Hand-over note after the visit

The customer is a young company that inspects pipe galleries. It wants an inflatable inspection arm, driven by eye from a camera at the tip. The pipework may be brushed but not knocked. Two pilot users wait for units within four months; after that they expect about 20 a year.

What they need:
- Carry a 1.6 kg camera and lamp at the tip, also with the arm stretched out level.
- Reach at least 3.3 m beyond the front of the base.
- Rise over a wall 1 m high and 0.4 m deep that stands 0.4 m in front of the base, go down behind it, then run forward under a pipe row that starts 0.4 m further on and hangs 1.1 m above the stand. The camera must still tilt up and down there.
- Work in the upright gaps between pipe rows, which are 250 mm wide. Everything more than half a metre from the mounting must fit in such a gap.
- Make a quarter turn at any bend within 15 s.
- Moving arm no heavier than 4 kg, and the whole unit under 30 kg, for two people to carry.
- The base bolts down with M10 bolts on a stand top of 650 x 450 mm.
- The stand offers 24 V DC, 320 W at most, and compressed air at 6 bar.
- If power or the air supply fails, the arm stays where it is. The unit has an emergency stop.
- Indoors and dry. Each bend is used about 50 times a working day, with one service a year. The electronics must be reachable with the arm standing.
- Parts and labour below 12,000 euros a unit. There is little money for tooling before the first sales.

## Design

**A route that needs five bends**

The route turns over the wall, down, forward and then tilts the camera: four bends. A fifth near the base lays the whole arm level for full reach. Turning every second axis by 90 degrees would give sideways motion, but the gap has no room for it and the route would lose two of its bends. All five axes are therefore parallel.

A fixed root of 500 mm leans 15 degrees forward from a deck 180 mm up. The first axis lies 180 + 500 cos 15 = 663 mm above the stand. The lengths after it are 750, 750, 550, 800 and 900 mm. With the first joint straight, the second axis is at 663 + 750 sin 75 = 1,387 mm, so the level length over the wall has its underside at about 1.3 m. Stretched level, the tip is 3.77 m beyond the base.

**Pressure against diameter**

The payload puts 1.6 x 9.81 x 3.75 = 59 N m on the first joint. With the arm's own weight, estimated at 3.3 kg, and 3 N m from the camera's cable, the root sees about 111 N m. An air-filled tube starts to wrinkle at pi p r³ / 2.

- 150 mm at 100 kPa: 66 N m, too weak.
- 200 mm at 100 kPa: 157 N m, strong enough. But a 150 mm tube is already about 190 mm wide with its fittings and cord liners, so this one would be 240 mm in a 250 mm gap.
- 150 mm at 200 kPa: 133 N m. This is the choice.

The controller does not pull below 190 kPa, where 126 N m remain. A relief valve opens at 230 kPa.

**Cloth for the load, film for the air**

The air pulls 0.2 x 75 = 15 N/mm round the tube. A single coated cloth would have to seal at every stitch, and no glue holds on UHMWPE. So a sewn sleeve of woven UHMWPE bears the load, 0.5 mm thick on the links and 0.4 mm at the joints, where it folds. The joint cloth bears 130 N/mm. A welded bag of 0.3 mm polyurethane film seals. It is made up to 2% small, so it stretches onto the sleeve and leaves the load there.

Both are cut flat and closed by laps. Only the pleats and the end caps need simple forms, which suits the tooling money.

**A joint without a pin**

The air pushes the ends apart with pi x 75² x 0.2 = 3,530 N. At each joint two laces on opposite sides carry this, 1,770 N each in cord of 8 kN, and the tube folds about the line between them. A quarter turn lengthens the outside by 75 x pi / 2 = 118 mm. Six tucks hold 120 mm of spare cloth for it. Folding is estimated to cost about 12 N m, still to be measured.

**Motors in the base, one for each joint**

A gearmotor with brake and encoder weighs 1.5 kg. Four of them out at the second to fifth joints would add 1.5 x 9.81 x (0.75 + 1.5 + 2.05 + 2.85) = 105 N m at the first, and double its load. They sit in the base and pull 1.6 mm UHMWPE cords, one above and one below each joint.

Two motors a joint would keep both cords taut, but ten gearmotors work against the price aim. One motor turns a drum with two slots wound in opposite senses. A sprung cup under each cord's liner takes up what the idle cord leaves over.

Steel-coil liners carry the cords past the inner joints and bear their pull, so one joint does not drag another. Friction in them grows with every bend passed, but the outer joints need less torque.

**What the first joint needs and gets**

With the arm level, the first joint needs about 133 N m: 106 for weight, camera's cable and payload, the rest for folding, the idle cord and starting. A single cord on a 74 mm lever would pull 1,800 N. After liner loss, on a winding of about 17 mm, that is some 35 N m at a gearhead rated for 30. So each cord crosses its joint three times.

The motor gives 0.125 x 156 x 0.75 = 14.6 N m at the drum. With the joint bent 75 degrees the winding has shrunk to 14 mm, so the cord pulls 1,045 N. Liner, ribs and rings leave 1,045 x 0.865 x 0.95 x 2.19 = 1,880 N across the joint, or 139 N m.

The second joint needs 86 N m and has 96. The others give 76, 58 and 50 N m when straight, against payload moments of 35, 27 and 14 N m plus folding and the weight of links and cable.

At the current limit, on the smallest winding of 13 mm, a cord pulls 1,190 N and has 4 kN. The joint then sees 2,100 N at most. That stays below the air's thrust of 3,360 N at 190 kPa, so the laces stay taut.

**Where cords run on cloth**

Solid hard-anodised aluminium rings replace sheaves, to save mass. Inside a full bend a cord turns 45 degrees at each guide, so the turned guide rings have trumpet mouths of 8 mm radius. Outside the bend the cords run on bowed tubes, 7 mm wide, between the folds, which keep them off the cloth. Round ones would bend the cord over only 7 / 1.6 = 4.4 times its diameter, and thicker ones would not gather in the crease. So their backs are pressed flatter between two steel blocks, to a radius of 8 mm or ten times the cord. The tubes are bowed and pressed while soft and only then hardened to T6, because hard 7075 would crack at the back's 1.5 mm edges. In a full bend each of the four turns the cord by about 90 / 4 = 22 degrees, and its back has 36.

At the current limit the cords then press on each tube with 2,100 x 2 sin 11.25 = 820 N. If the air bears that evenly, it bends the tube with about 4.8 N m. On a section modulus of 27 mm³ that is 180 N/mm², where 7075-T6 stands about 450. Guides, cord anchors and liner stops are sewn on through a second ply cut on the bias; the bowed tubes are tied to the joint cloth alone, which must stay free to fold.

**Root and base**

At the root the bag is clamped over a rubber band on a turned aluminium plug. The clamps only seal. A webbing welt on the sleeve's edge, held 3.5 mm under a bolted ring, takes thrust and moment.

The base uses laser-cut plate and folded sheet, which need no moulds at 20 a year. Five winches stand side by side at 58 mm pitch. Each drum runs on its gearhead shaft and in a 6804 bearing. The gearmotors, valves, regulator, gauge, sockets and link sensors are bought. The sensors report each link's angle, because cords creep.

Liners, sensor cable and camera's cable pass each joint in a slack bow on one side. The camera's cable has four pairs, two for a network camera's picture and two for 24 V. It runs through the liner loops from a socket on the root to one at the tip, both in sewn pockets. An outside lead, not in the model yet, joins the lower socket to the screen and, through a 1 A fuse, to the stand's 24 V. Air hoses stay in the base.

**Building it and getting back in**

Lacing strips, guides, liner stops and bowed tubes go on each joint sleeve before it is sewn to the links. The drive cords' anchors and the liner loops sit on the links. The bag is threaded in, and the arm is bolted down over the finished winches. Floor, control board and rear panel form a drawer. With six screws out it slides back 200 mm, the arm left standing, and every plug lies open from above.

**Check against the brief**

- Payload at full stretch: not yet sure. By calculation there are 139 N m against 133 at the first joint and 126 against 111 at the root. Both margins are thin and need a load test, with the camera's cable on. The camera's centre is taken at the tip. The tip is bare, so the camera brings its own strap. The last link sensor's free socket gives only 5 V and a serial data line, so the picture and the lamp's power have a cable of their own. At an estimated 40 g/m it puts 0.04 x 9.81 x 3.75² / 2 = 3 of the 133 N m on the first joint. With all five joints running, camera and lamp together may draw no more than the 320 - 305 = 15 W left of the supply.
- Reach: met, 3.77 m.
- Wall and pipe row: met in the final pose. The arm passes at 1.3 m over the wall, and under the row its top is at about 0.93 m. Feeding the tip down through the 0.4 m opening between them takes all five joints together and is to be tried. There the camera can tilt up by only about 10 degrees before the tip meets the pipes; downward it has far more room.
- Gap: met with the joints straight, about 190 mm. How far the liners' bows stand off in a full bend is to be tested.
- Quarter turn: met. The winding goes from 18 to 13 mm at 1.3 mm a turn, so 3.8 turns at 3,000 / 156 = 19.2 rpm take 12 s.
- Mass: estimated at 3.3 kg for the arm, 0.04 x 3.75 = 0.15 kg for the camera's cable on it, and about 27 kg in all; to be weighed.
- Stand: met, about 570 x 380 mm, with 11 mm holes for the bolts.
- Supply: met without camera and lamp, (11.2 + 1.3) x 24 + 5 = 305 W. With them it stays open until the customer says what they draw. Above 15 W, the controller must run fewer joints at once. A regulator brings the air down to 200 kPa.
- Failure of power or air supply: met for power, as the brakes close without it; not yet shown for air. A check valve keeps the air in, but the loaded arm, stretched level, wrinkles at the root below 200 x 111 / 133 = 167 kPa. How long the closed bag stays above that is to be tested. A puncture still lets the arm sink. So every unit comes with a manual that has the floor under the arm's whole reach roped off, as is usual under overhead work, and lets nobody in while the arm is up.
- Emergency stop: met. It cuts the motors and closes the brakes.
- Wear over a year: to be tested. The backs of the bowed tubes bend the cord over 16 / 1.6 = 10 times its diameter, again and again at the same places. The lower mouths of the cord adjusters are sharper: their 1.5 mm radius turns the cord by about 11 degrees over only 3 / 1.6 = 1.9 times its diameter. Before the test they need trumpets of 8 mm radius, like the guide rings. Look at both places first. A cord that parts there drops the arm.
- Access to the electronics: met, by the drawer.
- Driving by eye: picture and commands have their sockets, but screen and hand control aren't in the model. Who supplies them is to be agreed with the customer.
- Indoors and dry: met. The housing has open vents and would not keep water out.
- Pilot units in four months: not yet planned. No part waits for a costly mould.
- Price: not costed. Single motors, flat-cut parts and the absence of costly moulds serve it.
- Brushing pipework: the tube gives, but metal rings stand proud near the joints. To be tried on a spare length of pipe before the pilot users get their units.

design.py (build123d, millimetres) builds the pieces and their assembly, and ends with product, the parts list, where each made piece names the folder of its shop programs. Its other words: bodies: what moves as one, the first standing still; joins: how the copies of a body hold; joints: a tree, each at 0 in the pose drawn; holds_by: the pair that keeps a setting, or hand, or load; stops: copies that meet at the end of a range; couples: gears, screws, belts and cables; springs: their two ends; cables: drawn only; order: each copy with the way it comes from, and how far; show: about six seconds of the product at work; stands: false if it is held, hung or bolted down; mounted: what a wall, door or bench holds; comes_out: pulls right out; yearly: how many are made in a year; spec: the ratings, loads, sizes and flows of such a product; drives: what moves each axis; tools: tool points with their payload. Part 1 of 3:

FILE: design.py
"""Inflatable inspection arm: one air-filled cloth tube with five laced, pleated joints, worked by cords from five winches in its base."""

import math

from build123d import *


# ---------------------------------------------------------------- arm
TUBE_R = 75
LINKS = (750, 750, 550, 800, 900)  # axis to axis, the last to the tip
BENDS = (0, 24, 57, 0, -41)  # of each joint from straight, downward positive
BEND_LIMIT = 90
LEAN = 15  # of the root, forward from upright
ROOT = 500  # deck to the first axis, with room for the liners to rise in easy curves
PAYLOAD = 1.6  # kg
PRESSURE, RELIEF = 2, 2.3  # bar: working, and relief valve; the winches pull down to 1.9

CLOTH, JOINT_CLOTH = 0.5, 0.4  # woven UHMWPE of 160 and 130 N/mm, lighter where it folds; the air pulls 15 N/mm round the tube
FILM = 0.3  # plain polyurethane film without a scrim: it stretches 2% to lie on the sleeve, and so bears a hundredth of the air's load
PLY_GAP = 0.05
SQUEEZE = 0.1  # of a ply that grips
JOINT_R = TUBE_R - CLOTH - PLY_GAP  # the plies of a ring seam, from the outside in
CUFF_R = JOINT_R - CLOTH - PLY_GAP
BELLOWS_R = CUFF_R - CLOTH - PLY_GAP
BLADDER_R = BELLOWS_R - FILM - PLY_GAP
SEAM_AT, WELD_AT = 160, 175  # the ring seams of the sleeve and of the bladder in it, from the axis
LAP = 12
SEAM_LAP, WELD_LAP, JOGGLE = 15, 10, 30  # the lengthwise laps of sleeve and bladder, and the angle at which one edge climbs onto the other
CUFF_AT, CUFF_END = 85, 250  # doubled cloth, cut on the bias, under every tab, guide, stop and loop
TAPE_W = 7

FOLDS = 5
FOLD_RISE = 4
GATHERED, SPREAD = 18, 38  # half length of the folds at the strips, and a quarter turn from them
CREASE = 40  # cloth drawn into the crease, for each radian of half the bend
TUCKED = 120  # spare cloth of a straight joint, in the tucks between its folds; a quarter turn draws out 118
SLEEVE_SLIT, BLADDER_SLIT = 0.4, 1.6  # open width of a tuck
RIB_D, RIB_WALL, RIB_R, RIB_ARC = 7, 1, 79, 70  # a bow between each two folds, above and below, on which the drive cords run
RIB_BACK, RIB_ROUND = 8, 1.5  # radii of its flatter back, where the cord runs on ten times its own diameter, and of the back's edges
TWINE, WHIPPING_L, WHIPPING_AT = 0.5, 5, 10  # waxed UHMWPE twine of 250 N; degrees from a rib's middle

STRIP_L, STRIP_R, STRIP_ARC = 90, 13, 102  # half a strip, arched into a tunnel
STRIP_CROWN = 4  # underside of the arch over the skin
EYELETS, EYELET_PITCH = 5, 18  # in half a strip
EYELET_HOLE, EYELET_BORE, EYELET_FLANGE = 4.6, 4, 7
EYELET_AT = [EYELET_PITCH * (k + 0.5) for k in range(EYELETS)]
STRUT_AT = [EYELET_PITCH * k for k in range(1, EYELETS, 2)]
STRUT_D, STRUT_BORE, STRUT_L = 4, 3, 6
LACE_D = 2.5  # braided UHMWPE, 8 kN
EYE_D, EYE_BORE, EYE_T, EYE_ROUND, EYE_GROOVE, EYE_ROOT, EYE_FLOOR_ROUND = 22, 12, 5, 2, 3, 17, 1  # the solid ring in each tab; the cord runs in its groove, on ten times its own diameter
TAB_W, TAB_NECK, TAB_T, TAB_ANGLE = 24, 10, 1.5, 45  # UHMWPE webbing, 6 kN a leg at the neck
TAB_FOLD, TAB_FLARE, TAB_END = 5.5, (19, 27), 55  # from the ring's middle; five bar tacks go through both legs, the sleeve and the cuff
TAB_AT, ANCHOR_AT = 104, 180  # rings of the lacing and of the drive cords, from the axis

CORD_D, FALLS = 1.6, 3  # heat-set braided UHMWPE, 4 kN, reeved three times across its joint
LANE = 14  # degrees from fall to fall; each has guides of its own
LINER_D, FERRULE_SEAT, FERRULE_L = 5, 6, 10  # bicycle brake housing for a 1.6 inner: a steel coil lined with PTFE, with a 5.8 ferrule at each end
CORD_HOLE = 2.5
RING_D, RING_WAIST, RING_BORE, RING_L, RING_FLANGE = 9, 5.5, CORD_HOLE, 27, 3.5
RING_FLARE, RING_LIP = 8, 0.3  # radii of a guide ring's trumpet mouths and of their lips; the cord runs on ten times its own diameter
RING_WRAP = math.degrees(math.acos((RING_FLARE + RING_LIP - (RING_D - RING_BORE) / 2) / (RING_FLARE - RING_LIP)))  # from bore to lip; inside a bend the cord turns by half the bend
RING_THROAT = RING_LIP + (RING_FLARE - RING_LIP) * math.sin(math.radians(RING_WRAP))  # depth of a trumpet
GUIDE_AT = 86.5
STOP_AT, STOP_L, STOP_W, STOP_FOOT, STOP_ROUND = 122, 32, 21, 1.5, 3
STITCH_HOLE, STITCH_PITCH, STITCH_ROWS, STITCH_GAUGE = 2, 6, 5, 15  # six turns of twine from each hole to the next
LOOP_AT, LOOP_L = 172, 20
SENSOR, SENSOR_ROUND = (12, 24, 6), 2
SENSOR_AT = (250, 250, 250, 250, 780)  # on the far side of each link; the last one's free socket feeds a tool at the tip
HEM_W, HEM_BEND = 5, 0.5  # the sewn flanges of guides, loops and pockets
GUIDE = dict(width=RING_WAIST, top=(RING_D + RING_WAIST) / 2, corner=RING_WAIST / 2, sink=0.1, length=RING_L - 2 * RING_FLANGE)
LOOP = dict(width=38, top=12, corner=3, sink=2.7, length=LOOP_L)
POCKET = dict(width=SENSOR[0] - 2 * SQUEEZE, top=SENSOR[2] - SQUEEZE, corner=SENSOR_ROUND, sink=0.35, length=SENSOR[1] - 2 * SENSOR_ROUND)
CORD_R = JOINT_R + RING_D / 2  # of the drive cords in their guides
LINER_R = TUBE_R + CLOTH + 1 + LINER_D / 2
NEAR, FAR, LOWER, UPPER = -90, 90, 0, 180  # lines along the tube, as angles about it
TO_FAR = {UPPER: -1, LOWER: 1}
BUNDLE = {1: (11, 1), 2: (11, 0), 3: (7, 1), 4: (7, 0)}  # each outer joint's pair of liners: degrees to both sides of the far strip, and layer
BOW = 20  # liners and sensor bus stand so far off each joint that they pass, as slack for its whole range
CAMERA_D, CAMERA_R = 4.5, LINER_R + LINER_D  # the camera's cable, in the middle of the bundle and over the sensor bus
CAMERA_OUT = (94, 262)  # radius and height at which it passes outside the liners that cross under the root's loop
CAMERA_AT = ((0, -1, FAR, 370), (4, 1, FAR - 25, 780))  # its sockets on the root and at the tip: joint, side, line, and distance from the axis

# ---------------------------------------------------------------- root plug
FLANGE_D, FLANGE_T, BOLT_CIRCLE, BOLTS = 200, 12, 176, 6
PILOT_D, PILOT_H = 120, 4
SEAT_D, BEAD_D, BEAD_H, SPIGOT_H, CUP_D = 142, 145, 8, 70, 134
PLUG_TOP = FLANGE_T + SPIGOT_H
PORT_D, PORT_PITCH, PORT_CIRCLE = 13.16, 1.337, 80  # G1/4
PORTS = {"inlet": 0, "relief": 72, "sensor": 144, "dump": 216, "gauge": 288}
GASKET_T, GASKET_W, GASKET_AT = 2, 50, FLANGE_T  # an endless band, cut from extruded tube
ROOT_HEM_T = 1  # two plies, drawn as one
WELT_T, WELT_W = 4, 12  # heavy webbing round the sleeve's edge, on three rows of stitches: 16 N/mm with the air's thrust and the rated load
RETAINER_H, RETAINER_BORE, RETAINER_RECESS = 18, 151, 159  # its lip overlaps the welt by 3.5, and the spigot keeps the welt from giving inward
RECESS_H = WELT_W - 2 * SQUEEZE
CLAMP_W, CLAMP_T, CLAMP_AT, CLAMP_TURN = 12, 0.8, (34, 49), 33  # the band clamps only seal

# ---------------------------------------------------------------- base
DECK_HEIGHT = 180  # on the root's axis
FRONT, REAR, WIDTH, DEPTH = 110, -420, 300, 134
PLATE, SIDE_T, PANEL_T = 8, 4, 2
FOOT_W, FOOT_BEND, FOOT_HOLE, FOOT_INSET = 40, 5, 11, 35  # for M10 bolts
SIDE_SCREWS = range(FRONT - 15, REAR, -100)
SIDE_LIP = 3  # the sides stand proud of deck and floor
PANEL_SCREWS = (-120, 0, 120)
EDGE_ROWS = (-PLATE / 2, PLATE / 2 - DEPTH)
FLOOR_W = WIDTH - 1  # the floor is a drawer
RUNNER, RUNNER_L, RUNNER_HOLES = 10, 350, (-150, 0, 150)
RUNNERS = ((REAR + 2 + RUNNER_L / 2, -DEPTH - RUNNER / 2), (FRONT - 10 - RUNNER_L / 2, PLATE - DEPTH + 0.5 + RUNNER / 2))  # on each side one under the floor, and one over it against tipping
EDGE_THREAD = 12  # depth of the M4 threads in the plates' edges
CLEAR = {4: 4.5, 5: 5.5, 8: 9}
PITCH = {3: 0.5, 4: 0.7, 5: 0.8, 8: 1.25, 12: 1.5}
RUN_OUT = 2.5  # drilled beyond a blind thread or a reamed length

WINCH_PITCH, WINCH_Z = 58, -43
WINCH_Y = [WINCH_PITCH * (2 - k) for k in range(5)]
WALL_T, WALL_W, WALL_H = 10, 296, 70  # motor plate and bearing plate
WALL_AXIS = WALL_H + PLATE + WINCH_Z  # winch axes over the plates' lower edge
WALL_SCREWS = [WINCH_PITCH * (k - 1.5) for k in range(4)]
WALL_THREAD = 15
DOWEL_D, DOWEL_L, DOWEL_SEAT, DOWEL_DRILL, DOWEL_AT = 4, 12, 7, 3.8, (-135, 135)
DOWEL_FIT, DOWEL_SLOT_W, DOWEL_SLOT_L = 4.02, 4.05, 6  # in the deck: a reamed hole for one dowel, and for the other a slot along the line between them
MOTOR_FACE = -185
GEARHEAD_D, GEARHEAD_L, MOTOR_D, MOTOR_L, BRAKE_L, ENCODER_L = 52, 80, 45, 75, 24, 14
REGISTER_D, REGISTER_H, REGISTER_SEAT, SHAFT_HOLE, MOTOR_CIRCLE = 32, 3, 4, 25, 40
SHAFT_D, SHAFT_L = 12, 36
KEY_W, KEY_L, KEY_AT, KEY_SUNK, KEYWAY_TO = 4, 20, 13, 2.5, 7.8  # DIN 6885
BEARING_BORE, BEARING_D, BEARING_W, SHOULDER_BORE = 20, 32, 7, 29  # 6804
JOURNAL_D = BEARING_BORE + 0.01  # k5; the bearing is also shut in between collar and shoulder
HUB_D, HUB_L, CHEEK_D, CHEEK_T, BARREL_D, BAY, COLLAR_D, COLLAR_L = 23, 9, 54, 6, 21, CORD_D + 0.3, 23, 6  # hub and collar leave room for the knots
SET_SCREW_L = 5
BAY_AT = [HUB_L + CHEEK_T + k * (BAY + CHEEK_T) for k in range(2)]
CHEEK_END = BAY_AT[1] + BAY + CHEEK_T
DRUM_L = CHEEK_END + COLLAR_L + BEARING_W
DRUM_X = MOTOR_FACE + WALL_T + 1
BEARING_X = DRUM_X + DRUM_L - BEARING_W
KNOT_HOLE, KNOT_R = 2, 13
WOUND_R, PILE = 18, 1.3  # six turns with the joint straight, and the growth in a turn of the flattened cord: 13 to 23 over the range
ADJUSTERS = [(DRUM_X + bay + BAY / 2, y + side * WOUND_R) for y in WINCH_Y for bay, side in zip(BAY_AT, (1, -1))]  # upper cord, lower cord
ADJUSTER_M, ADJUSTER_DOWN, ADJUSTER_BORE, ADJUSTER_NUT = 8, 18, 3, 4  # 12 of fine take-up; any more is drawn through the cord's splice, outside on the arm
RELIEF_D, RELIEF_L = 6.2, 2.5  # behind the adjuster's thread
TENSIONER_D, THUMB_H = 18, 6
STEM_D, STEM_L, STEM_BORE, STEM_HOLLOW = 9.8, 85, 7, 82
SKIRT_D, SKIRT_BORE, CUP_HEAD, CUP_STROKE = 12.5, 10, 15, 65
CUP_AT = ADJUSTER_NUT + RELIEF_L + THUMB_H
CUP_L = STEM_L + CUP_HEAD
SPRING_WIRE, SPRING_D, SPRING_COILS, SPRING_FREE = 1.2, 16, 18, 165  # 29 N with the cup down; it is free before the cup leaves its stem
GLAND_AT = (-70, 120)
EDGE = 0.5  # lead-in chamfers
EDGE_BREAK = 0.3  # milled on the open edges of sides and panels before they are coated, and not drawn

MOTOR_NM, MOTOR_RPM, MOTOR_AMPS, LIMIT_AMPS, GEARING = 0.125, 3000, 2.1, 2.23, 156
GEAR_EFFICIENCY, FRICTION = 0.75, 0.08  # UHMWPE on PTFE and on polished hard anodising
LEVER = 74  # of the falls over the ribs, which sink 9 into the air under the rated load
CORD_RATIO = FALLS * CORD_R / WOUND_R
SPEED = MOTOR_RPM * 6 / GEARING / CORD_RATIO  # 9 degrees a second

BOARD_X, BOARD_L, BOARD_W, BOARD_T, BOARD_CORNER, SPACER_H = -315, 120, 284, 1.6, 3, 8
BOARD_Z = PLATE - DEPTH + SPACER_H
BOARD_HOLES = [(x, y) for x in (-42, 54) for y in (-137, -29, 29, 137)]
MOTOR_SOCKETS = [(-53, y - 10) for y in WINCH_Y]
ENCODER_SOCKETS = [(-53, y + 12) for y in WINCH_Y]
SOCKETS = {"supply": (48, -115), "stop": (50, -48), "pressure": (52, -10), "host": (52, 50), "arm": (52, 115)}
FUSE_AT, FUSE_PEG = (28, -111.4), 2.4

CONTROL_Z = -88
AIR_HOLES = {"dump": ((-100, -120), 16), "gauge": ((-48, -124), 16), "regulator": ((20, -125), 20), "inlet": ((80, -120), 16)}  # place, thread: on the deck, facing up, beside the plane in which the arm moves
REAR_HOLES = {"supply": (-87, 20), "stop": (-29, 22), "host": (87, 16)}
PANEL_PLAY = 0.4
VENTS, VENT_PITCH, VENT_W, VENT_L, VENT_Z = 15, 16, 5, 30, -38

UP = (Align.CENTER, Align.CENTER, Align.MIN)
DOWN = (Align.CENTER, Align.CENTER, Align.MAX)


def sin(angle):
    return math.sin(math.radians(angle))


def cos(angle):
    return math.cos(math.radians(angle))


# ---------------------------------------------------------------- cloth tubes: outer radius, thickness, length, lap, and the lap's notches at both ends
def link_sleeve(k):
    return TUBE_R, CLOTH, LINKS[k] - SEAM_AT - (SEAM_AT if k < 4 else TUBE_R), SEAM_LAP, (TAPE_W + 1, TAPE_W + 1)


def link_bladder(k):
    return BLADDER_R, FILM, LINKS[k] - WELD_AT - (WELD_AT if k < 4 else TUBE_R), -WELD_LAP


ROOT_SLEEVE = TUBE_R, CLOTH, ROOT - SEAM_AT - GASKET_AT, SEAM_LAP, (GASKET_W, TAPE_W + 1)
ROOT_BLADDER = BLADDER_R, FILM, ROOT - WELD_AT - GASKET_AT, WELD_LAP  # lapped outside, so that its bore lies smooth on the gasket
ROOT_HEM = JOINT_R, ROOT_HEM_T, GASKET_W  # its bore of 146.9 slides over bead, gasket and bladder, which measure 146.6; the band clamps then gather it
GASKET = BLADDER_R - FILM + PLY_GAP, GASKET_T, GASKET_W
ROOT_WELT = TUBE_R + PLY_GAP + WELT_T, WELT_T, WELT_W
CUFF = CUFF_R, CLOTH, CUFF_END - CUFF_AT
TAPE = TUBE_R + PLY_GAP + CLOTH, CLOTH, TAPE_W


def tube(radius, thickness, length):
    with BuildPart() as part:
        with BuildSketch():
            Circle(radius)
            Circle(radius - thickness, mode=Mode.SUBTRACT)
        extrude(amount=length)
    return part.part


def folded(plane, start, thickness, runs):
    """The section of a strip that leaves start to the left. Each run is a flat length, then a bend's angle (upward positive) and inner radius."""
    with BuildSketch(plane) as section:
        with BuildLine():
            at, way = Vector(start), Vector(-1, 0)
            for flat, angle, radius in runs:
                if flat:
                    at = Line(at, at + way * flat) @ 1
                if angle:
                    arc = JernArc(at, way, radius + thickness / 2, -angle)
                    at, way = arc @ 1, arc % 1
        trace(line_width=thickness)
    return section.sketch


def ramp(drop, angle, thickness):
    """The flat between two opposite bends that set a strip off by drop, and their length together."""
    flat = (drop - 3 * thickness * (1 - cos(angle))) / sin(angle)
    return flat, 3 * thickness * sin(angle) + flat * cos(angle)


def lap_runs(radius, thickness, lap):
    """Once round the tube, up over the first edge, and on for the lap: outside if that is positive, else inside."""
    way, step = math.copysign(1, lap), thickness + PLY_GAP
    flat, climb = ramp(step, JOGGLE, thickness)
    short = math.degrees((climb + 2 * thickness) / radius)
    return [(0, 360 - short, radius - thickness), (thickness, short / 2 - way * JOGGLE, thickness), (flat, short / 2 + way * JOGGLE, thickness),
            (thickness, math.degrees(abs(lap) / radius), radius - thickness + way * step)]


def lapped(radius, thickness, length, lap, notches=()):
    """A flat panel closed by a lengthwise lap on the near side: three rows of stitches in a sleeve, a weld in the bladder. The lap is notched where a tape or the hem crosses the seam."""
    runs = lap_runs(radius, thickness, lap)
    with BuildPart() as part:
        extrude(folded(Plane.XY, (0, thickness / 2 - radius), thickness, runs), amount=length, dir=(0, 0, 1))
        for notch, z, way in zip(notches, (0, length), (1, -1)):
            with BuildSketch(Plane.XY.offset(z)):
                Circle(radius + 2)
                Circle(radius + PLY_GAP / 2, mode=Mode.SUBTRACT)
                with Locations((thickness / 4, -radius)):
                    Rectangle(radius * sin(360 - runs[0][1]) - thickness / 2, 3, align=(Align.MIN, Align.CENTER))
            extrude(amount=way * notch, mode=Mode.SUBTRACT)
    return part.part


def make_root_sleeve():
    return lapped(*ROOT_SLEEVE)


def make_link_sleeve():
    return lapped(*link_sleeve(0))


def make_short_link_sleeve():
    return lapped(*link_sleeve(2))


def make_long_link_sleeve():
    return lapped(*link_sleeve(3))


def make_tip_sleeve():
    return lapped(*link_sleeve(4))


def make_root_bladder():
    return lapped(*ROOT_BLADDER)


def make_link_bladder():
    return lapped(*link_bladder(0))


def make_short_link_bladder():
    return lapped(*link_bladder(2))


def make_long_link_bladder():
    return lapped(*link_bladder(3))


def make_tip_bladder():
    return lapped(*link_bladder(4))


def make_cuff():
    return tube(*CUFF)


def make_seam_tape():
    return tube(*TAPE)


def make_root_hem():
    return tube(*ROOT_HEM)


def make_root_welt():
    return tube(*ROOT_WELT)


def make_root_gasket():
    return tube(*GASKET)


def dome(radius, thickness):
    """A half ball with a skirt for its seam; shaped in one piece instead of gores"""
    with BuildPart() as part:
        with BuildSketch(Plane.XZ):
            for r, mode in ((radius, Mode.ADD), (radius - thickness, Mode.SUBTRACT)):
                with BuildLine():
                    Polyline((0, r), (0, -LAP), (r, -LAP), (r, 0))
                    CenterArc((0, 0), r, 0, 90)
                make_face(mode=mode)
        revolve(axis=Axis.Z)
    return part.part


def make_tip_cap():
    return dome(JOINT_R, CLOTH)


def make_bladder_cap():
    return dome(BELLOWS_R, FILM)


# ---------------------------------------------------------------- pleated joints: outer radius, thickness, slit, ring seam
JOINT_SLEEVE = JOINT_R, JOINT_CLOTH, SLEEVE_SLIT, SEAM_AT
JOINT_BLADDER = BELLOWS_R, FILM, BLADDER_SLIT, WELD_AT


def fold_line(radius, bend, at, rise=0, sunk=False, end=None):
    """Points round the joint, at -1 (first tuck) to 1 (last tuck). The folds run together at the strips and fan out between them. sunk: at the foot of a tuck. With end: the trimmed edge at that height."""
    half, points = math.radians(bend) / 2, []
    for angle in range(0, 360, 15):
        c, turn = cos(angle), at * bend / 2
        spread = GATHERED + (SPREAD - GATHERED) * c * c + CREASE * half * c * (1 + c) / 2
        opened = min(1, (spread - TUBE_R * half * c) / SPREAD)  # folds close inside the bend
        r = radius - sunk * (TUCKED / 2 + TUBE_R * half * c) / (FOLDS + 1)  # tucks pay out outside the bend and take in inside it
        x = (r + rise * opened * c * c) * c + spread * half * (1 - at * at) * (1 + c) / 4  # the closed folds fill the crease
        z = at * spread if end is None else (at * end + x * sin(turn)) / cos(turn)
        points.append(Vector(x, r * sin(angle), z).rotate(Axis.Y, turn))
    return points


def closed(points):
    return Wire([Edge.make_spline(points, periodic=True, parameters=list(range(len(points) + 1)))])


def joint_end(bend, seam):
    """Both ends are trimmed in parallel planes, hidden under the link sleeves"""
    return (seam + LAP) * cos(bend / 2) + TUBE_R * sin(bend / 2)


def pleated_body(radius, slit, bend, end):
    """A plain leg, tucks and folds in turn, and a second leg, lofted one after the other. The tucks stand inward; under air they lie flat"""
    ridges = [fold_line(radius, bend, (2 * k + 1) / FOLDS - 1, FOLD_RISE) for k in range(FOLDS)]
    ends, tucks = [fold_line(radius, bend, at, end=end) for at in (-1, 1)], []
    for k, neighbours in enumerate(zip([ends[0], *ridges], [*ridges, ends[1]])):
        at = 2 * k / FOLDS - 1
        mouth, foot, across = fold_line(radius, bend, at), fold_line(radius, bend, at, sunk=True), Vector(0, 0, 1).rotate(Axis.Y, at * bend / 2)
        lips = [[p + (q - p) * (slit / 2 / abs((q - p).dot(across))) for p, q in zip(mouth, beside)] for beside in neighbours]
        tucks.append([closed(line) for line in (lips[0], *([p + across * way * slit / 2 for p in foot] for way in (-1, 1)), lips[1])])
    folds = [(tucks[k][-1], closed(ridge), tucks[k + 1][0]) for k, ridge in enumerate(ridges)]
    first, last = map(closed, ends)
    runs = [(first, tucks[0][0]), *(pair for tuck in tucks for pair in zip(tuck, tuck[1:])), *folds, (tucks[-1][-1], last)]
    return Solid(Shell([Face(first), *(Shell.make_loft(run).face() for run in runs), Face(last)])).fix()


def pleated(radius, thickness, slit, seam, joint):
    """All five joints are one pattern, with the same spare cloth, and take no set."""
    bend = abs(BENDS[joint])
    with BuildPart() as part:
        add(pleated_body(radius, slit, bend, joint_end(bend, seam)))
        add(pleated_body(radius - thickness, slit + 2 * thickness, bend, joint_end(bend, seam) + 1), mode=Mode.SUBTRACT)
    return part.part


def make_straight_joint_sleeve():
    return pleated(*JOINT_SLEEVE, 0)


def make_shoulder_joint_sleeve():
    return pleated(*JOINT_SLEEVE, 1)


def make_elbow_joint_sleeve():
    return pleated(*JOINT_SLEEVE, 2)


def make_wrist_joint_sleeve():
    return pleated(*JOINT_SLEEVE, 4)


def make_straight_joint_bladder():
    return pleated(*JOINT_BLADDER, 0)


def make_shoulder_joint_bladder():
    return pleated(*JOINT_BLADDER, 1)


def make_elbow_joint_bladder():
    return pleated(*JOINT_BLADDER, 2)


def make_wrist_joint_bladder():
    return pleated(*JOINT_BLADDER, 4)


def rib_section(grown=0):
    """Round where it lies on the cloth, with a flatter back for the cords. x points outward."""
    half_width, back = RIB_D / 2 + grown, RIB_BACK + grown
    edge = math.degrees(math.asin(half_width / back))
    with BuildSketch() as section:
        with BuildLine():
            over = CenterArc((RIB_D / 2 - RIB_BACK, 0), back, -edge, 2 * edge)
            Line(over @ 1, (0, half_width))
            CenterArc((0, 0), half_width, 90, 180)
            Line((0, -half_width), over @ 0)
        make_face()
        fillet(vertices().filter_by(lambda v: v.X > 1), RIB_ROUND + grown)
    return section.sketch


def make_fold_rib():
    """Outside a bend it spreads the falls' 700 N over a fold's width of air, and keeps them off the cloth; inside, the ribs gather in the crease. The top of its bow lies on the origin."""
    outside, bore = rib_section(), rib_section(-RIB_WALL)
    with BuildPart() as part:
        with BuildLine():
            bow = CenterArc((-RIB_R, 0), RIB_R, -RIB_ARC / 2, RIB_ARC)
        with BuildSketch(Plane(bow @ 0, x_dir=bow @ 0 + Vector(RIB_R, 0, 0), z_dir=bow % 0)):
            add(outside)
            add(bore, mode=Mode.SUBTRACT)
        sweep()
    return part.part


def make_rib_whipping():
    """Ten turns round a rib and through the cloth, between two falls."""
    outside, inside = rib_section(TWINE), rib_section()
    with BuildPart() as part:
        extrude(outside, amount=WHIPPING_L, dir=(0, 0, 1))
        extrude(inside, amount=WHIPPING_L, dir=(0, 0, 1), mode=Mode.SUBTRACT)
    return part.part


def on_rib(seat, angle):
    """That far round a rib's bow: x points outward, y along the rib."""
    return seat * Pos(-RIB_R, 0, 0) * Rot(0, 0, angle) * Pos(RIB_R, 0, 0)


def rib_seat(bend, tuck, line):
    """Where a rib lies: over its tuck, on the shoulders of two folds; inside a bend, side by side with the others on the closed folds."""
    n, steps, radius = line // 15, 20, RIB_D / 2 + TWINE / 2
    mouths = [fold_line(JOINT_R, bend, 2 * k / FOLDS - 1) for k in range(FOLDS + 1)]
    ridges = [fold_line(JOINT_R, bend, (2 * k + 1) / FOLDS - 1, FOLD_RISE) for k in range(FOLDS)]
    profile = [a[n] * (1 - t) * (1 - 2 * t) + ridge[n] * 4 * t * (1 - t) + b[n] * t * (2 * t - 1) for a, ridge, b in zip(mouths, ridges, mouths[1:]) for t in (k / steps for k in range(steps))]
    crown = mouths[tuck][n]
    if line == LOWER and bend:
        crown, out = Vector(crown.X, 0, max(crown.Z, (tuck - FOLDS / 2) * (RIB_D + 2 * TWINE + SQUEEZE), key=abs)), Vector(1, 0, 0)
    else:
        out = (crown - (mouths[tuck][n - 2] + mouths[tuck][n + 2]) / 2).normalized()
    along = out.cross(Vector(0, 1, 0)) * cos(line)
    lift = max((p - crown).dot(out) + math.sqrt(radius ** 2 - (p - crown).dot(along) ** 2) for p in profile if abs((p - crown).dot(along)) < radius)
    return Plane(crown + out * lift, x_dir=out, z_dir=along).location


# ---------------------------------------------------------------- lacing and guides: x across, y along the tube, z off the skin
def make_gathering_strip():
    """Each strip is two halves whose points meet on the joint's axis"""
    centre = STRIP_CROWN - STRIP_R
    with BuildPart() as part:
        with BuildSketch(Plane.XZ):
            with BuildLine():
                CenterArc((0, centre), STRIP_R + CLOTH / 2, 90 - STRIP_ARC / 2, STRIP_ARC)
            trace(line_width=CLOTH)
        extrude(amount=-STRIP_L)
        with BuildSketch():
            Polygon((0, PLY_GAP), (STRIP_R, STRIP_R + PLY_GAP), (STRIP_R, STRIP_L), (-STRIP_R, STRIP_L), (-STRIP_R, STRIP_R + PLY_GAP), align=None)
            with Locations(*[(0, y) for y in EYELET_AT]):
                Circle(EYELET_HOLE / 2, mode=Mode.SUBTRACT)
        extrude(amount=STRIP_R, both=True, mode=Mode.INTERSECT)
    return part.part


def make_eyelet():
    rim, grip = 0.25, 0.9
    with BuildPart() as part:
        with Locations((0, 0, 0), (0, 0, -rim - grip)):
            Cylinder(EYELET_FLANGE / 2, rim, align=UP)
        Cylinder(EYELET_BORE / 2 + rim, grip, align=DOWN)
        Hole(EYELET_BORE / 2)
    return part.part


def make_strut():
    return tube(STRUT_D / 2, (STRUT_D - STRUT_BORE) / 2, STRUT_L)


TAB_RAMP, TAB_RAMP_L = ramp(EYE_T + PLY_GAP, TAB_ANGLE, TAB_T)
TAB_RUNS = [(TAB_END - TAB_FOLD, 180, EYE_T / 2 + PLY_GAP), (TAB_FLARE[0] - TAB_RAMP_L - TAB_FOLD, TAB_ANGLE, TAB_T), (TAB_RAMP, -TAB_ANGLE, TAB_T), (TAB_END - TAB_FLARE[0], 0, 0)]


def make_cord_tab():
    """A loop of webbing without a hole: it is folded through its ring, and both legs are sewn down. It bears 1,770 N on a lace and 2,100 N at most on a tackle, of 12 kN."""
    with BuildPart() as part:
        extrude(folded(Plane.YZ, (TAB_END, TAB_T / 2), TAB_T, TAB_RUNS), amount=TAB_W, both=True)
        with BuildSketch():
            edge = [(TAB_NECK / 2, 0), (TAB_NECK / 2, TAB_FLARE[0]), (TAB_W / 2, TAB_FLARE[1]), (TAB_W / 2, TAB_END + 1)]
            Polygon(*edge, *[(-x, y) for x, y in edge[::-1]], align=None)
        extrude(amount=2 * EYE_T, both=True, mode=Mode.INTERSECT)
    return part.part


def tunnel(width, top, corner, sink, length):
    """Webbing sewn down along both edges."""
    mid, foot = CLOTH / 2, HEM_BEND + CLOTH / 2
    x, z = width / 2 + mid, mid - sink
    with BuildPart() as part:
        with BuildSketch(Plane.XZ):
            with BuildLine():
                Line((x + foot + HEM_W, z), (x + foot, z))
                CenterArc((x + foot, z + foot), foot, 180, 90)
                Line((x, z + foot), (x, top - corner))
                CenterArc((width / 2 - corner, top - corner), corner + mid, 0, 90)
                if corner < width / 2:
                    Line((width / 2 - corner, top + mid), (0, top + mid))
            trace(line_width=CLOTH)
            mirror(about=Plane.YZ)
        extrude(amount=length / 2, both=True)
    return part.part


def make_cord_guide():
    return tunnel(**GUIDE)


def make_liner_loop():
    return tunnel(**LOOP)


def make_sensor_pocket():
    return tunnel(**POCKET)


def make_guide_ring():
    """Its flanges keep it in its tunnel of webbing. Both mouths are hard-anodised trumpets, so it goes in either way round; at full bend the cord leaves them short of the lip."""
    with BuildPart() as part:
        with BuildSketch(Plane.XZ):
            with BuildLine():
                flare = JernArc((RING_BORE / 2, RING_THROAT), (0, -1), RING_FLARE, RING_WRAP)
                lip = JernArc(flare @ 1, flare % 1, RING_LIP, 180 - RING_WRAP)
                Polyline(lip @ 1, (RING_D / 2, RING_FLANGE), (RING_WAIST / 2, RING_FLANGE), (RING_WAIST / 2, RING_L / 2), (RING_BORE / 2, RING_L / 2), flare @ 0)
            make_face()
            mirror(about=Plane.XZ.offset(-RING_L / 2))
        revolve(axis=Axis.Z)
    return part.part


STITCH_PLACES = [(side * STITCH_GAUGE / 2, STOP_L / 2 + STITCH_PITCH * (k - (STITCH_ROWS - 1) / 2)) for side in (-1, 1) for k in range(STITCH_ROWS)]


def make_liner_stop():
    """The liner's ferrule seats in its back. Its foot is stitched through sleeve and cuff, with 100 N at most on each hole."""
    with BuildPart() as part:
        with BuildSketch(), Locations((0, STOP_L / 2)):
            RectangleRounded(STOP_W, STOP_L, STOP_ROUND)
            with Locations(*[(x, y - STOP_L / 2) for x, y in STITCH_PLACES]):
                Circle(STITCH_HOLE / 2, mode=Mode.SUBTRACT)
        extrude(amount=STOP_FOOT)
        Box(RING_D, STOP_L, RING_D, align=(Align.CENTER, Align.MIN, Align.MIN))
        with Locations(Plane((0, STOP_L, RING_D / 2), z_dir=(0, 1, 0))):
            CounterBoreHole(CORD_HOLE / 2, FERRULE_SEAT / 2, FERRULE_L)
    return part.part


def make_stop_stitching():
    """One row of a stop's saddle stitch. It goes on through sleeve and cuff, but is drawn only to the underside of the foot"""
    with BuildPart() as part:
        with BuildSketch(Plane.YZ), Locations((STOP_L / 2, STOP_FOOT / 2)):
            RectangleRounded((STITCH_ROWS - 1) * STITCH_PITCH + 2 * TWINE, STOP_FOOT + 2 * TWINE, TWINE)
            with GridLocations(STITCH_PITCH, 0, STITCH_ROWS - 1, 1):
                Rectangle(STITCH_PITCH - 2 * TWINE, STOP_FOOT, mode=Mode.SUBTRACT)
        extrude(amount=1.5 * TWINE, both=True)
    return part.part


def make_tab_ring():
    """A low-friction ring in place of a sheave, to save mass. The tab's webbing closes its groove, so that a slack cord stays in."""
    with BuildPart() as part:
        with BuildSketch(Plane.XZ):
            with Locations((EYE_BORE / 2, 0)):
                Rectangle((EYE_D - EYE_BORE) / 2, EYE_T, align=(Align.MIN, Align.CENTER))
            fillet(vertices().group_by(Axis.X)[0], EYE_ROUND)
            with Locations((EYE_D / 2, 0)):
                RectangleRounded(EYE_D - EYE_ROOT, EYE_GROOVE, EYE_FLOOR_ROUND, mode=Mode.SUBTRACT)
        revolve(axis=Axis.Z)
    return part.part


def make_link_sensor():
    with BuildPart() as part:
        Box(*SENSOR, align=UP)
        fillet(edges().filter_by(Axis.Z) + edges().group_by(Axis.Z)[-1], SENSOR_ROUND)
    return part.part


# ---------------------------------------------------------------- root
BOLT_PLACES = [(BOLT_CIRCLE / 2 * cos(a), BOLT_CIRCLE / 2 * sin(a)) for a in range(0, 360, 360 // BOLTS)]
PORT_PLACES = {name: (PORT_CIRCLE / 2 * cos(a), PORT_CIRCLE / 2 * sin(a)) for name, a in PORTS.items()}
BEAD_RAMP, BEAD_ROUND = 4, 3


def make_root_plug():
    with BuildPart() as part:
        with BuildSketch(Plane.XZ):
            Polygon((0, -PILOT_H), (PILOT_D / 2, -PILOT_H), (PILOT_D / 2, 0), (FLANGE_D / 2, 0), (FLANGE_D / 2, FLANGE_T), (SEAT_D / 2, FLANGE_T),
                    (SEAT_D / 2, PLUG_TOP - BEAD_H - BEAD_RAMP), (BEAD_D / 2, PLUG_TOP - BEAD_H), (BEAD_D / 2, PLUG_TOP), (CUP_D / 2, PLUG_TOP),
                    (CUP_D / 2, FLANGE_T), (0, FLANGE_T), align=None)
            corners = lambda *spots: vertices().filter_by(lambda v: (round(v.X, 2), round(v.Y, 2)) in spots)
            fillet(corners((BEAD_D / 2, PLUG_TOP)), BEAD_ROUND)
            chamfer(corners((PILOT_D / 2, -PILOT_H), (FLANGE_D / 2, 0), (FLANGE_D / 2, FLANGE_T), (CUP_D / 2, PLUG_TOP)), EDGE)
        revolve(axis=Axis.Z)
        with Locations(*BOLT_PLACES):
            Hole(CLEAR[8] / 2)
        with Locations(*PORT_PLACES.values()):
            Hole(PORT_D / 2)
    return part.part


def make_retaining_ring():
    """The flange screws draw it down over the welt: it takes the air's thrust and the arm's moment without friction."""
    with BuildPart() as part:
        Cylinder(FLANGE_D / 2, RETAINER_H, align=UP)
        with Locations(Rot(180, 0, 0)):
            CounterBoreHole(RETAINER_BORE / 2, RETAINER_RECESS / 2, RECESS_H)
        rims = edges().filter_by(GeomType.CIRCLE)
        chamfer(rims.group_by(Axis.Z)[0] + rims.group_by(Axis.Z)[-1] + rims.group_by(Axis.Z)[1].sort_by(SortBy.RADIUS)[:1], EDGE)
        with Locations(*BOLT_PLACES):
            Hole(CLEAR[8] / 2)
    return part.part


def make_band_clamp():
    with BuildPart() as part:
        Cylinder(TUBE_R + CLAMP_T, CLAMP_W, align=UP)
        with Locations(Location((TUBE_R + 5, 0, CLAMP_W / 2), (90, 0, 0))):
            Cylinder(5, 20)
        with BuildSketch(Plane.XZ.offset(10)), Locations((TUBE_R + 5, CLAMP_W / 2)):
            RegularPolygon(3.5, 6, major_radius=False)
        extrude(amount=6)
        Hole(TUBE_R - SQUEEZE)
    return part.part


# ---------------------------------------------------------------- winches
MOTOR_HOLES = [(MOTOR_CIRCLE / 2 * cos(a), MOTOR_CIRCLE / 2 * sin(a)) for a in range(45, 360, 90)]
MOTOR_THREAD, SHAFT_IN = 12, 20


def make_gearmotor():
    with BuildPart() as part:
        Cylinder(GEARHEAD_D / 2, GEARHEAD_L, align=DOWN)
        Cylinder(MOTOR_D / 2, GEARHEAD_L + MOTOR_L, align=DOWN)
        Cylinder(REGISTER_D / 2 - 0.02, REGISTER_H, align=UP)
        chamfer(edges().group_by(Axis.Z)[-1], EDGE)
        with Locations(*MOTOR_HOLES):
            Hole(2.5, MOTOR_THREAD)
        Hole(SHAFT_D / 2 + 0.03, SHAFT_IN + 0.1)
        with Locations((0, 0, -SHAFT_IN - 0.1)):
            Cylinder(SHAFT_D / 2 + 4, 4.2, align=DOWN, mode=Mode.SUBTRACT)
    return part.part


def make_gearmotor_shaft():
    with BuildPart() as part:
        with Locations((0, 0, -SHAFT_IN - 0.2)):
            Cylinder(SHAFT_D / 2 + 3.9, 4, align=DOWN)
            Cylinder(SHAFT_D / 2 - 0.01, SHAFT_IN + 0.2 + SHAFT_L, align=UP)
        chamfer(edges().group_by(Axis.Z)[-1], EDGE)
        with BuildSketch(Plane.YZ.offset(SHAFT_D / 2 - KEY_SUNK)), Locations((0, KEY_AT + KEY_L / 2)):
            SlotOverall(KEY_L, KEY_W, rotation=90)
        extrude(amount=KEY_W, mode=Mode.SUBTRACT)
    return part.part


def make_key():
    with BuildPart() as part:
        with BuildSketch(Plane.YZ):
            SlotOverall(KEY_L, KEY_W, rotation=90)
        extrude(amount=KEY_W)
    return part.part


def can(diameter, length):
    with BuildPart() as part:
        Cylinder(diameter / 2, length, align=DOWN)
        chamfer(edges().group_by(Axis.Z)[0], 1)
    return part.part


def make_motor_brake():
    return can(MOTOR_D, BRAKE_L)


def make_motor_encoder():
    return can(MOTOR_D - 2, ENCODER_L)


def make_drum():
    """Two slots with flared rims, wound in opposite senses. Each cord piles on itself, so that the drum takes in 165 a fall inside a quarter turn while it pays out 125 outside; what it leaves over as the ribs sink and the working cord stretches, the idle cord's spring takes."""
    with BuildPart() as part:
        Cylinder(HUB_D / 2, HUB_L, align=UP)
        with Locations((0, 0, HUB_L)):
            Cylinder(BARREL_D / 2, CHEEK_END - HUB_L, align=UP)
        with Locations(*[(0, 0, HUB_L + k * (BAY + CHEEK_T)) for k in range(3)]):
            Cylinder(CHEEK_D / 2, CHEEK_T, align=UP)
        with Locations((0, 0, CHEEK_END)):
            Cylinder(COLLAR_D / 2, COLLAR_L, align=UP)
        Cylinder(JOURNAL_D / 2, DRUM_L, align=UP)
        Hole(SHAFT_D / 2)
        rims = edges().filter_by(GeomType.CIRCLE).group_by(SortBy.RADIUS)[-1].sort_by(Axis.Z)[1:-1]
        chamfer(edges().group_by(Axis.Z)[0] + edges().group_by(Axis.Z)[-1] + rims, EDGE)
        Box(KEYWAY_TO, KEY_W, DRUM_L, align=(Align.MIN, Align.CENTER, Align.MIN), mode=Mode.SUBTRACT)
        with Locations((-KNOT_R, 0)):  # the cords are knotted behind the outer cheeks
            Hole(KNOT_HOLE / 2)
        with Locations(Location((0, 0, HUB_L / 2), (-90, 0, 0))):  # M4 set screw
            Cylinder(2, HUB_D, align=UP, mode=Mode.SUBTRACT)
    return part.part


def make_cord_winding():
    """The pile of turns, drawn as with the joint straight"""
    pile = WOUND_R + CORD_D / 2
    return tube(pile, pile - BARREL_D / 2, BAY)


def winch_wall(dowels):
    """Hangs from the deck by four M5 screws in its upper edge."""
    with BuildPart() as part:
        with Locations((0, -WALL_AXIS)):
            Box(WALL_W, WALL_H, WALL_T, align=(Align.CENTER, Align.MIN, Align.MIN))
        top = Plane((0, WALL_H - WALL_AXIS, WALL_T / 2), x_dir=(1, 0, 0), z_dir=(0, 1, 0))
        with Locations(top), Locations(*[(x, 0) for x in WALL_SCREWS]):
            Hole(2.5, WALL_THREAD)
            Hole((5 - PITCH[5]) / 2, WALL_THREAD + RUN_OUT)
        for x in dowels:
            with Locations(top), Locations((x, 0)):
                Hole(DOWEL_D / 2, DOWEL_SEAT)
                Hole(DOWEL_DRILL / 2, DOWEL_SEAT + RUN_OUT)
    return part.part


def make_motor_plate():
    with BuildPart() as part:
        add(winch_wall(DOWEL_AT))
        with Locations(*[(y, 0, WALL_T) for y in WINCH_Y]):
            CounterSinkHole(REGISTER_D / 2, REGISTER_D / 2 + EDGE, REGISTER_SEAT, counter_sink_angle=90)
            Hole(SHAFT_HOLE / 2)
            with Locations(*MOTOR_HOLES):
                Hole(CLEAR[5] / 2)
    return part.part


def make_bearing_plate():
    """It has no dowels: it finds its place on the five bearings, and slides off them when a winch is changed."""
    with BuildPart() as part:
        add(winch_wall(()))
        with Locations(*[(y, 0, WALL_T) for y in WINCH_Y]):
            CounterSinkHole(BEARING_D / 2, BEARING_D / 2 + EDGE, BEARING_W, counter_sink_angle=90)
            Hole(SHOULDER_BORE / 2)
    return part.part


def make_inner_ring():
    return tube(11.9, 11.9 - BEARING_BORE / 2, BEARING_W)


def make_outer_ring():
    return tube(BEARING_D / 2, BEARING_D / 2 - 11.95, BEARING_W)


def make_cord_adjuster():
    """Screwed out of the deck by its knurl until both cups of a straight joint are just down, and locked by its nut. Its stem guides the cup."""
    with BuildPart() as part:
        with Locations((0, 0, ADJUSTER_NUT)):
            Cylinder(ADJUSTER_M / 2, ADJUSTER_DOWN + ADJUSTER_NUT, align=DOWN)
            Cylinder(RELIEF_D / 2, RELIEF_L, align=UP)
        with Locations((0, 0, CUP_AT)):
            Cylinder(TENSIONER_D / 2, THUMB_H, align=DOWN)
            Cylinder(STEM_D / 2, STEM_L, align=UP)
        chamfer(edges().group_by(Axis.Z)[0] + edges().group_by(Axis.Z)[-1], EDGE)
        with Locations((0, 0, CUP_AT + STEM_L)):
            CounterBoreHole(ADJUSTER_BORE / 2, STEM_BORE / 2, STEM_HOLLOW)
        fillet(edges().group_by(Axis.Z)[0].sort_by(SortBy.RADIUS)[0], ADJUSTER_BORE / 2)
    return part.part


def make_liner_cup():
    """The liner seats in its head. A cord that works draws it down until its skirt stands on the adjuster; an idle one is kept taut by the spring, which lifts it."""
    with BuildPart() as part:
        Cylinder(SKIRT_D / 2, STEM_L, align=UP)
        with Locations((0, 0, CUP_L)):
            Cylinder(TENSIONER_D / 2, CUP_HEAD, align=DOWN)
            CounterBoreHole(CORD_HOLE / 2, FERRULE_SEAT / 2, FERRULE_L)
        Cylinder(SKIRT_BORE / 2, STEM_L + 1, align=UP, mode=Mode.SUBTRACT)
        chamfer(edges().group_by(Axis.Z)[0] + edges().group_by(Axis.Z)[-1], EDGE / 2)
    return part.part


def make_tension_spring():
    return tube(SPRING_D / 2, SPRING_WIRE, STEM_L)


# ---------------------------------------------------------------- housing
WALL_X = (MOTOR_FACE + WALL_T / 2, BEARING_X + WALL_T / 2)
END_HOLES = [((x, y), (way, 0)) for x, way in ((FRONT, 1), (REAR, -1)) for y in PANEL_SCREWS]  # place, outward
EDGE_HOLES = [((x, side * WIDTH / 2), (0, side)) for side in (-1, 1) for x in SIDE_SCREWS] + END_HOLES
RUNNER_SCREWS = [(x + along, z) for x, z in RUNNERS for along in RUNNER_HOLES]
DECK_SCREWS = [(x, y) for x in WALL_X for y in WALL_SCREWS]
DECK_DOWELS = [(WALL_X[0], y) for y in DOWEL_AT]
DOWEL_HOLE_AT, DOWEL_SLOT_AT = DECK_DOWELS
DECK_BORES = [(at, d + PANEL_PLAY) for at, d in (((0, 0), PILOT_D), *AIR_HOLES.values())]
BOARD_SCREWS = [(BOARD_X + x, y) for x, y in BOARD_HOLES]


def housing_plate(width, threads):
    with BuildPart() as part:
        with Locations((REAR, 0)):
            Box(FRONT - REAR, width, PLATE, align=(Align.MIN, Align.CENTER, Align.MIN))
        with Locations(*[Plane((*at, PLATE / 2), z_dir=(*out, 0)) for at, out in threads]):
            Hole(2, EDGE_THREAD)
            Hole((4 - PITCH[4]) / 2, EDGE_THREAD + RUN_OUT)
    return part.part


def make_deck():
    """The dowel in the hole places the motor plate; the one in the slot only keeps it from turning. Both have a lead-in from below."""
    with BuildPart() as part:
        add(housing_plate(WIDTH, EDGE_HOLES))
        with BuildSketch():
            with Locations(DOWEL_HOLE_AT):
                Circle(DOWEL_FIT / 2)
            with Locations(DOWEL_SLOT_AT):
                SlotOverall(DOWEL_SLOT_L, DOWEL_SLOT_W, rotation=90)
        extrude(amount=PLATE, mode=Mode.SUBTRACT)
        chamfer(faces().sort_by(Axis.Z)[0].inner_wires().edges(), EDGE)
        for places, d in ((BOLT_PLACES, 8), (DECK_SCREWS, CLEAR[5]), (ADJUSTERS, ADJUSTER_M), ([GLAND_AT], 12), *(([at], d) for at, d in DECK_BORES)):
            with Locations(*places):
                Hole(d / 2)
    return part.part


def make_floor_plate():
    with BuildPart() as part:
        add(housing_plate(FLOOR_W, END_HOLES))
        with Locations(*BOARD_SCREWS):
            Hole(1.5)
    return part.part


def make_runner():
    with BuildPart() as part:
        Box(RUNNER_L, RUNNER, RUNNER)
        with Locations(*[Location((x, 0, 0), (90, 0, 0)) for x in RUNNER_HOLES]):
            Hole(2)
    return part.part


def leaning(x, z):
    """A place on the housing, as distance forward and height over the bench."""
    return x * cos(LEAN) + z * sin(LEAN), DECK_HEIGHT - x * sin(LEAN) + z * cos(LEAN)


SIDE_CORNERS = [leaning(FRONT + PANEL_T, -DEPTH - SIDE_LIP), leaning(FRONT + PANEL_T, SIDE_LIP), leaning(REAR - PANEL_T, SIDE_LIP), leaning(REAR - PANEL_T, -DEPTH - SIDE_LIP)]
SIDE_HOLES = [leaning(x, EDGE_ROWS[0]) for x in SIDE_SCREWS] + [leaning(*at) for at in RUNNER_SCREWS]
TOE, HEEL = SIDE_CORNERS[0][0], SIDE_CORNERS[-1][0]
FOOT_BOLTS = (TOE - FOOT_INSET, HEEL + FOOT_INSET)
FOOT_BOLT_OUT = 26
WINDOW_RIM, WINDOW_ROUND, SIDE_ROUND = 30, 8, 3


def side_outline(low):
    """The side's flat face from height low up, with its screw holes and the window under the housing."""
    (x, z), sill = leaning(REAR + WINDOW_RIM, -DEPTH - WINDOW_RIM / 2), WINDOW_RIM
    with BuildSketch() as face:
        Polygon((TOE, low), *SIDE_CORNERS, (HEEL, low), align=None)
        fillet(vertices().sort_by(Axis.Y)[2:].filter_by(lambda v: HEEL + 1 < v.X and abs(v.X - TOE) > 1), SIDE_ROUND)
        with BuildSketch(mode=Mode.SUBTRACT):
            Polygon((x, sill), (x + (z - sill) * cos(LEAN) / sin(LEAN), sill), (x, z), align=None)
            fillet(vertices(), WINDOW_ROUND)
        with Locations(*SIDE_HOLES):
            Circle(CLEAR[4] / 2, mode=Mode.SUBTRACT)
    return face.sketch


def make_near_side():
    knee = FOOT_BEND + SIDE_T
    with BuildPart() as part:
        extrude(side_outline(knee), amount=SIDE_T, dir=(0, 0, 1))
        revolve(faces().sort_by(Axis.Y)[0], Axis((0, knee, knee), (-1, 0, 0)), 90)
        extrude(faces().filter_by(Plane.XY).sort_by(Axis.Z)[-1], amount=FOOT_W - knee)
        with Locations(*[Location((x, 0, FOOT_BOLT_OUT), (90, 0, 0)) for x in FOOT_BOLTS]):
            Hole(FOOT_HOLE / 2, SIDE_T)
    return part.part


def make_far_side():
    with BuildPart() as part:
        add(mirror(make_near_side(), Plane.XY, mode=Mode.PRIVATE))
    return part.part


def panel_outline(holes):
    with BuildSketch() as face:
        with Locations((0, -DEPTH / 2)):
            RectangleRounded(WIDTH - 1, DEPTH, 1)
        with Locations(*[(y, z) for y in PANEL_SCREWS for z in EDGE_ROWS]):
            Circle(CLEAR[4] / 2, mode=Mode.SUBTRACT)
        for y, thread in holes.values():
            with Locations((y, CONTROL_Z)):
                Circle((thread + PANEL_PLAY) / 2, mode=Mode.SUBTRACT)
        with Locations((0, VENT_Z)), GridLocations(VENT_PITCH, 0, VENTS, 1):
            SlotOverall(VENT_L, VENT_W, rotation=90, mode=Mode.SUBTRACT)
    return face.sketch


def make_front_panel():
    with BuildPart() as part:
        extrude(panel_outline({}), amount=PANEL_T)
    return part.part


def make_rear_panel():
    with BuildPart() as part:
        extrude(panel_outline(REAR_HOLES), amount=PANEL_T)
    return part.part

def make_control_board():
    with BuildPart() as part:
        with BuildSketch():
            RectangleRounded(BOARD_L, BOARD_W, BOARD_CORNER)
            with Locations(*BOARD_HOLES):
                Circle(1.6, mode=Mode.SUBTRACT)
            with Locations(FUSE_AT):
                Circle(FUSE_PEG / 2, mode=Mode.SUBTRACT)
        extrude(amount=BOARD_T)
    return part.part


def make_board_spacer():
    return tube(3, 1.4, SPACER_H)


# ---------------------------------------------------------------- bought fittings
def stack(start, *steps, bore=0):
    """Round (diameter, length) and many-sided (across flats, length, number of sides) steps along z: a bought fitting by its outline"""
    with BuildPart() as part:
        for d, length, *sides in steps:
            with BuildSketch(Plane.XY.offset(start)):
                RegularPolygon(d / 2, sides[0], major_radius=False) if sides else Circle(d / 2)
            extrude(amount=length)
            start += length
        if bore:
            Hole(bore / 2)
    return part.part


STUB = 9  # length of a G1/4 stud
PUSH_IN_L, CHECK_VALVE_L, PRESSURE_SENSOR_L = 20, 40, 48


def make_push_in_fitting():
    return stack(-STUB, (PORT_D, STUB), (17, 8, 6), (14, PUSH_IN_L - 8), bore=6)


def make_check_valve():
    return stack(-STUB, (PORT_D, STUB), (17, 26, 6), (14, CHECK_VALVE_L - 26), bore=6)


def make_relief_valve():
    return stack(-STUB, (PORT_D, STUB), (17, 8, 6), (15, 24), (17, 6), bore=6)


def make_pressure_sensor():
    return stack(-STUB, (PORT_D, STUB), (19, 8, 6), (18, 30), (10, PRESSURE_SENSOR_L - 38))


INLET_IN, GAUGE_IN, DUMP_IN, REGULATOR_IN, SOCKET_IN = 24, 24, 44, 62, 26  # behind the inner face of the deck or the outer face of the panel
REGULATOR_W, REGULATOR_PORT = 38, 52


def make_air_inlet():
    return stack(-INLET_IN, (14, INLET_IN - 12), (16, 12 + PLATE), (19, 6, 6), (12, 16), bore=6)


def make_pressure_gauge():
    return stack(-GAUGE_IN, (14, GAUGE_IN - 12), (16, 12 + PLATE), (40, 16), (42, 4))


def make_dump_valve():
    return stack(-DUMP_IN, (14, 12), (24, DUMP_IN - 12, 6), (16, PLATE + 10), (6, 3), (15, 12))


def make_filter_regulator():
    with BuildPart() as part:
        add(stack(-REGULATOR_IN, (14, 4), (REGULATOR_W, REGULATOR_IN - 4, 4), (20, PLATE + 12), (18, 20)).rotate(Axis.Z, 45))
        with Locations(Location((0, 0, -REGULATOR_PORT), (0, 90, 0))):
            Cylinder(6, REGULATOR_W / 2 + 4, align=UP)
    return part.part


def make_supply_socket():
    return stack(-14 - PANEL_T, (20, 14 + PANEL_T), (26, 3), (20, 10))


def make_host_socket():
    return stack(-14 - PANEL_T, (16, 14 + PANEL_T), (19, 3, 6), (12, 10))


def make_stop_button():
    with BuildPart() as part:
        add(stack(-SOCKET_IN, (18, SOCKET_IN - 14), (22, 14), (29, 8), (16, 8), (40, 10)))
        fillet(edges().group_by(Axis.Z)[-1], 7)
    return part.part


def make_button_nut():
    return stack(0, (28, 6), bore=22)


def make_gland():
    return stack(-8, (12, 8), (15, 3.5, 6), (12, 2), (16.5, 16.5), bore=5)


def nut(d, flats, height):
    return stack(0, (flats, height, 6), bore=d)


def screw(d, length, head, height, key, button=False):
    with BuildPart() as part:
        Cylinder(d / 2, length, align=DOWN)
        Cylinder(head / 2, height, align=UP)
        fillet(edges().group_by(Axis.Z)[-1], height * (0.8 if button else 0.1))
        with BuildSketch(Plane.XY.offset(height)):
            RegularPolygon(key / 2, 6, major_radius=False)
        extrude(amount=-height / 2, mode=Mode.SUBTRACT)
    return part.part


# ---------------------------------------------------------------- places
BENCH = Rot(0, 0, 90)  # the arm reaches toward +y
BOX = BENCH * Pos(0, 0, DECK_HEIGHT) * Rot(0, LEAN, 0)  # on the deck: z along the root, x forward
BEFORE, MIDDLE, AFTER = [], [], []  # on each axis: z along the link before it, halfway, and along the link after it
for bend, step in zip(BENDS, (ROOT, *LINKS)):
    BEFORE.append((AFTER[-1] if AFTER else BOX) * Pos(0, 0, step))
    MIDDLE.append(BEFORE[-1] * Rot(0, bend / 2, 0))
    AFTER.append(BEFORE[-1] * Rot(0, bend, 0))
JOINTS = range(len(BENDS))
PLEATS = [place * Rot(0, 0, 180 * (bend < 0)) for place, bend in zip(MIDDLE, BENDS)]
TIP = AFTER[-1] * Pos(0, 0, LINKS[-1] - TUBE_R)
BODIES = ["base", *(f"link {k + 1}" for k in JOINTS)]
HALVES = [(k, way) for k in JOINTS for way in (-1, 1)]  # the two sides of each axis


def half(k, way):
    return AFTER[k] if way > 0 else BEFORE[k]


def skin(k, way, line, along, radius=JOINT_R):
    """On the cloth, that far from axis k: y leads away from the axis, z off the skin."""
    return half(k, way) * Rot(0, 0, line) * Plane((radius, 0, way * along), x_dir=(0, way, 0), z_dir=(1, 0, 0)).location


def band(k, way, start, width):
    return half(k, way) * Pos(0, 0, start if way > 0 else -start - width)


ALONG = Rot(-90, 0, 0)  # lays a round piece along the tube
STRIPS = [(k, way, line) for k, way in HALVES for line in (NEAR, FAR)]
CORDS = [(k, way, line) for k, way in HALVES for line in (UPPER, LOWER)]
GUIDES = [(k, way, line + lane * LANE) for k, way, line in CORDS for lane in (-1, 0, 1)]
STOPS = [(k, way, line + TO_FAR[line] * LANE) for k, way, line in CORDS if way < 0]
ANCHORS = [(k, way, line - TO_FAR[line] * LANE / 2 * (way < 0)) for k, way, line in CORDS]  # the ring before a joint lies between the second fall and the third
TABS = [*(skin(*at, TAB_AT) for at in STRIPS), *(skin(*at, ANCHOR_AT, TUBE_R) for at in ANCHORS)]  # for the lacing, then for the drive cords
EYES = [place * Pos(0, 0, TAB_T + PLY_GAP + EYE_T / 2) for place in TABS]
TUNNELS = [skin(*at, GUIDE_AT) for at in GUIDES]
RIBS = {(k, line): [PLEATS[k] * rib_seat(abs(BENDS[k]), tuck, (line + 180 * (BENDS[k] < 0)) % 360) for tuck in range(1, FOLDS)] for k in JOINTS for line in (UPPER, LOWER)}
LOOPS = [skin(k, way, FAR, LOOP_AT + LOOP_L / 2, TUBE_R) for k, way in HALVES]
SENSORS = [skin(k, 1, FAR, SENSOR_AT[k], TUBE_R) for k in JOINTS]
CAMERA_SOCKETS = [skin(*at, TUBE_R) for at in CAMERA_AT]
TENSIONERS = [BOX * Pos(*at) for at in ADJUSTERS]


def facing(x, way, y=0, z=0):
    """Across the housing at x, looking forward (1) or back (-1), with y up."""
    return BOX * Plane((x, y, z), x_dir=(0, way, 0), z_dir=(way, 0, 0)).location


WINCHES = [facing(MOTOR_FACE, 1, y, WINCH_Z) * Rot(0, 0, 180) for y in WINCH_Y]
DRUMS = [facing(DRUM_X, 1, y, WINCH_Z) * Rot(0, 0, 180) for y in WINCH_Y]
NEAR_SIDE, FAR_SIDE = (BENCH * Pos(0, side * WIDTH / 2, 0) * Rot(90, 0, 0) for side in (-1, 1))
PORT = {name: BOX * Pos(*at, -PILOT_H) * Rot(180, 0, 0) for name, at in PORT_PLACES.items()}
AT_DECK = {name: BOX * Pos(*at, -PLATE) for name, (at, _) in AIR_HOLES.items()}
AT_REAR = {name: facing(REAR - PANEL_T, -1, y, CONTROL_Z) for name, (y, _) in REAR_HOLES.items()}
BEHIND = Rot(180, 0, 0)
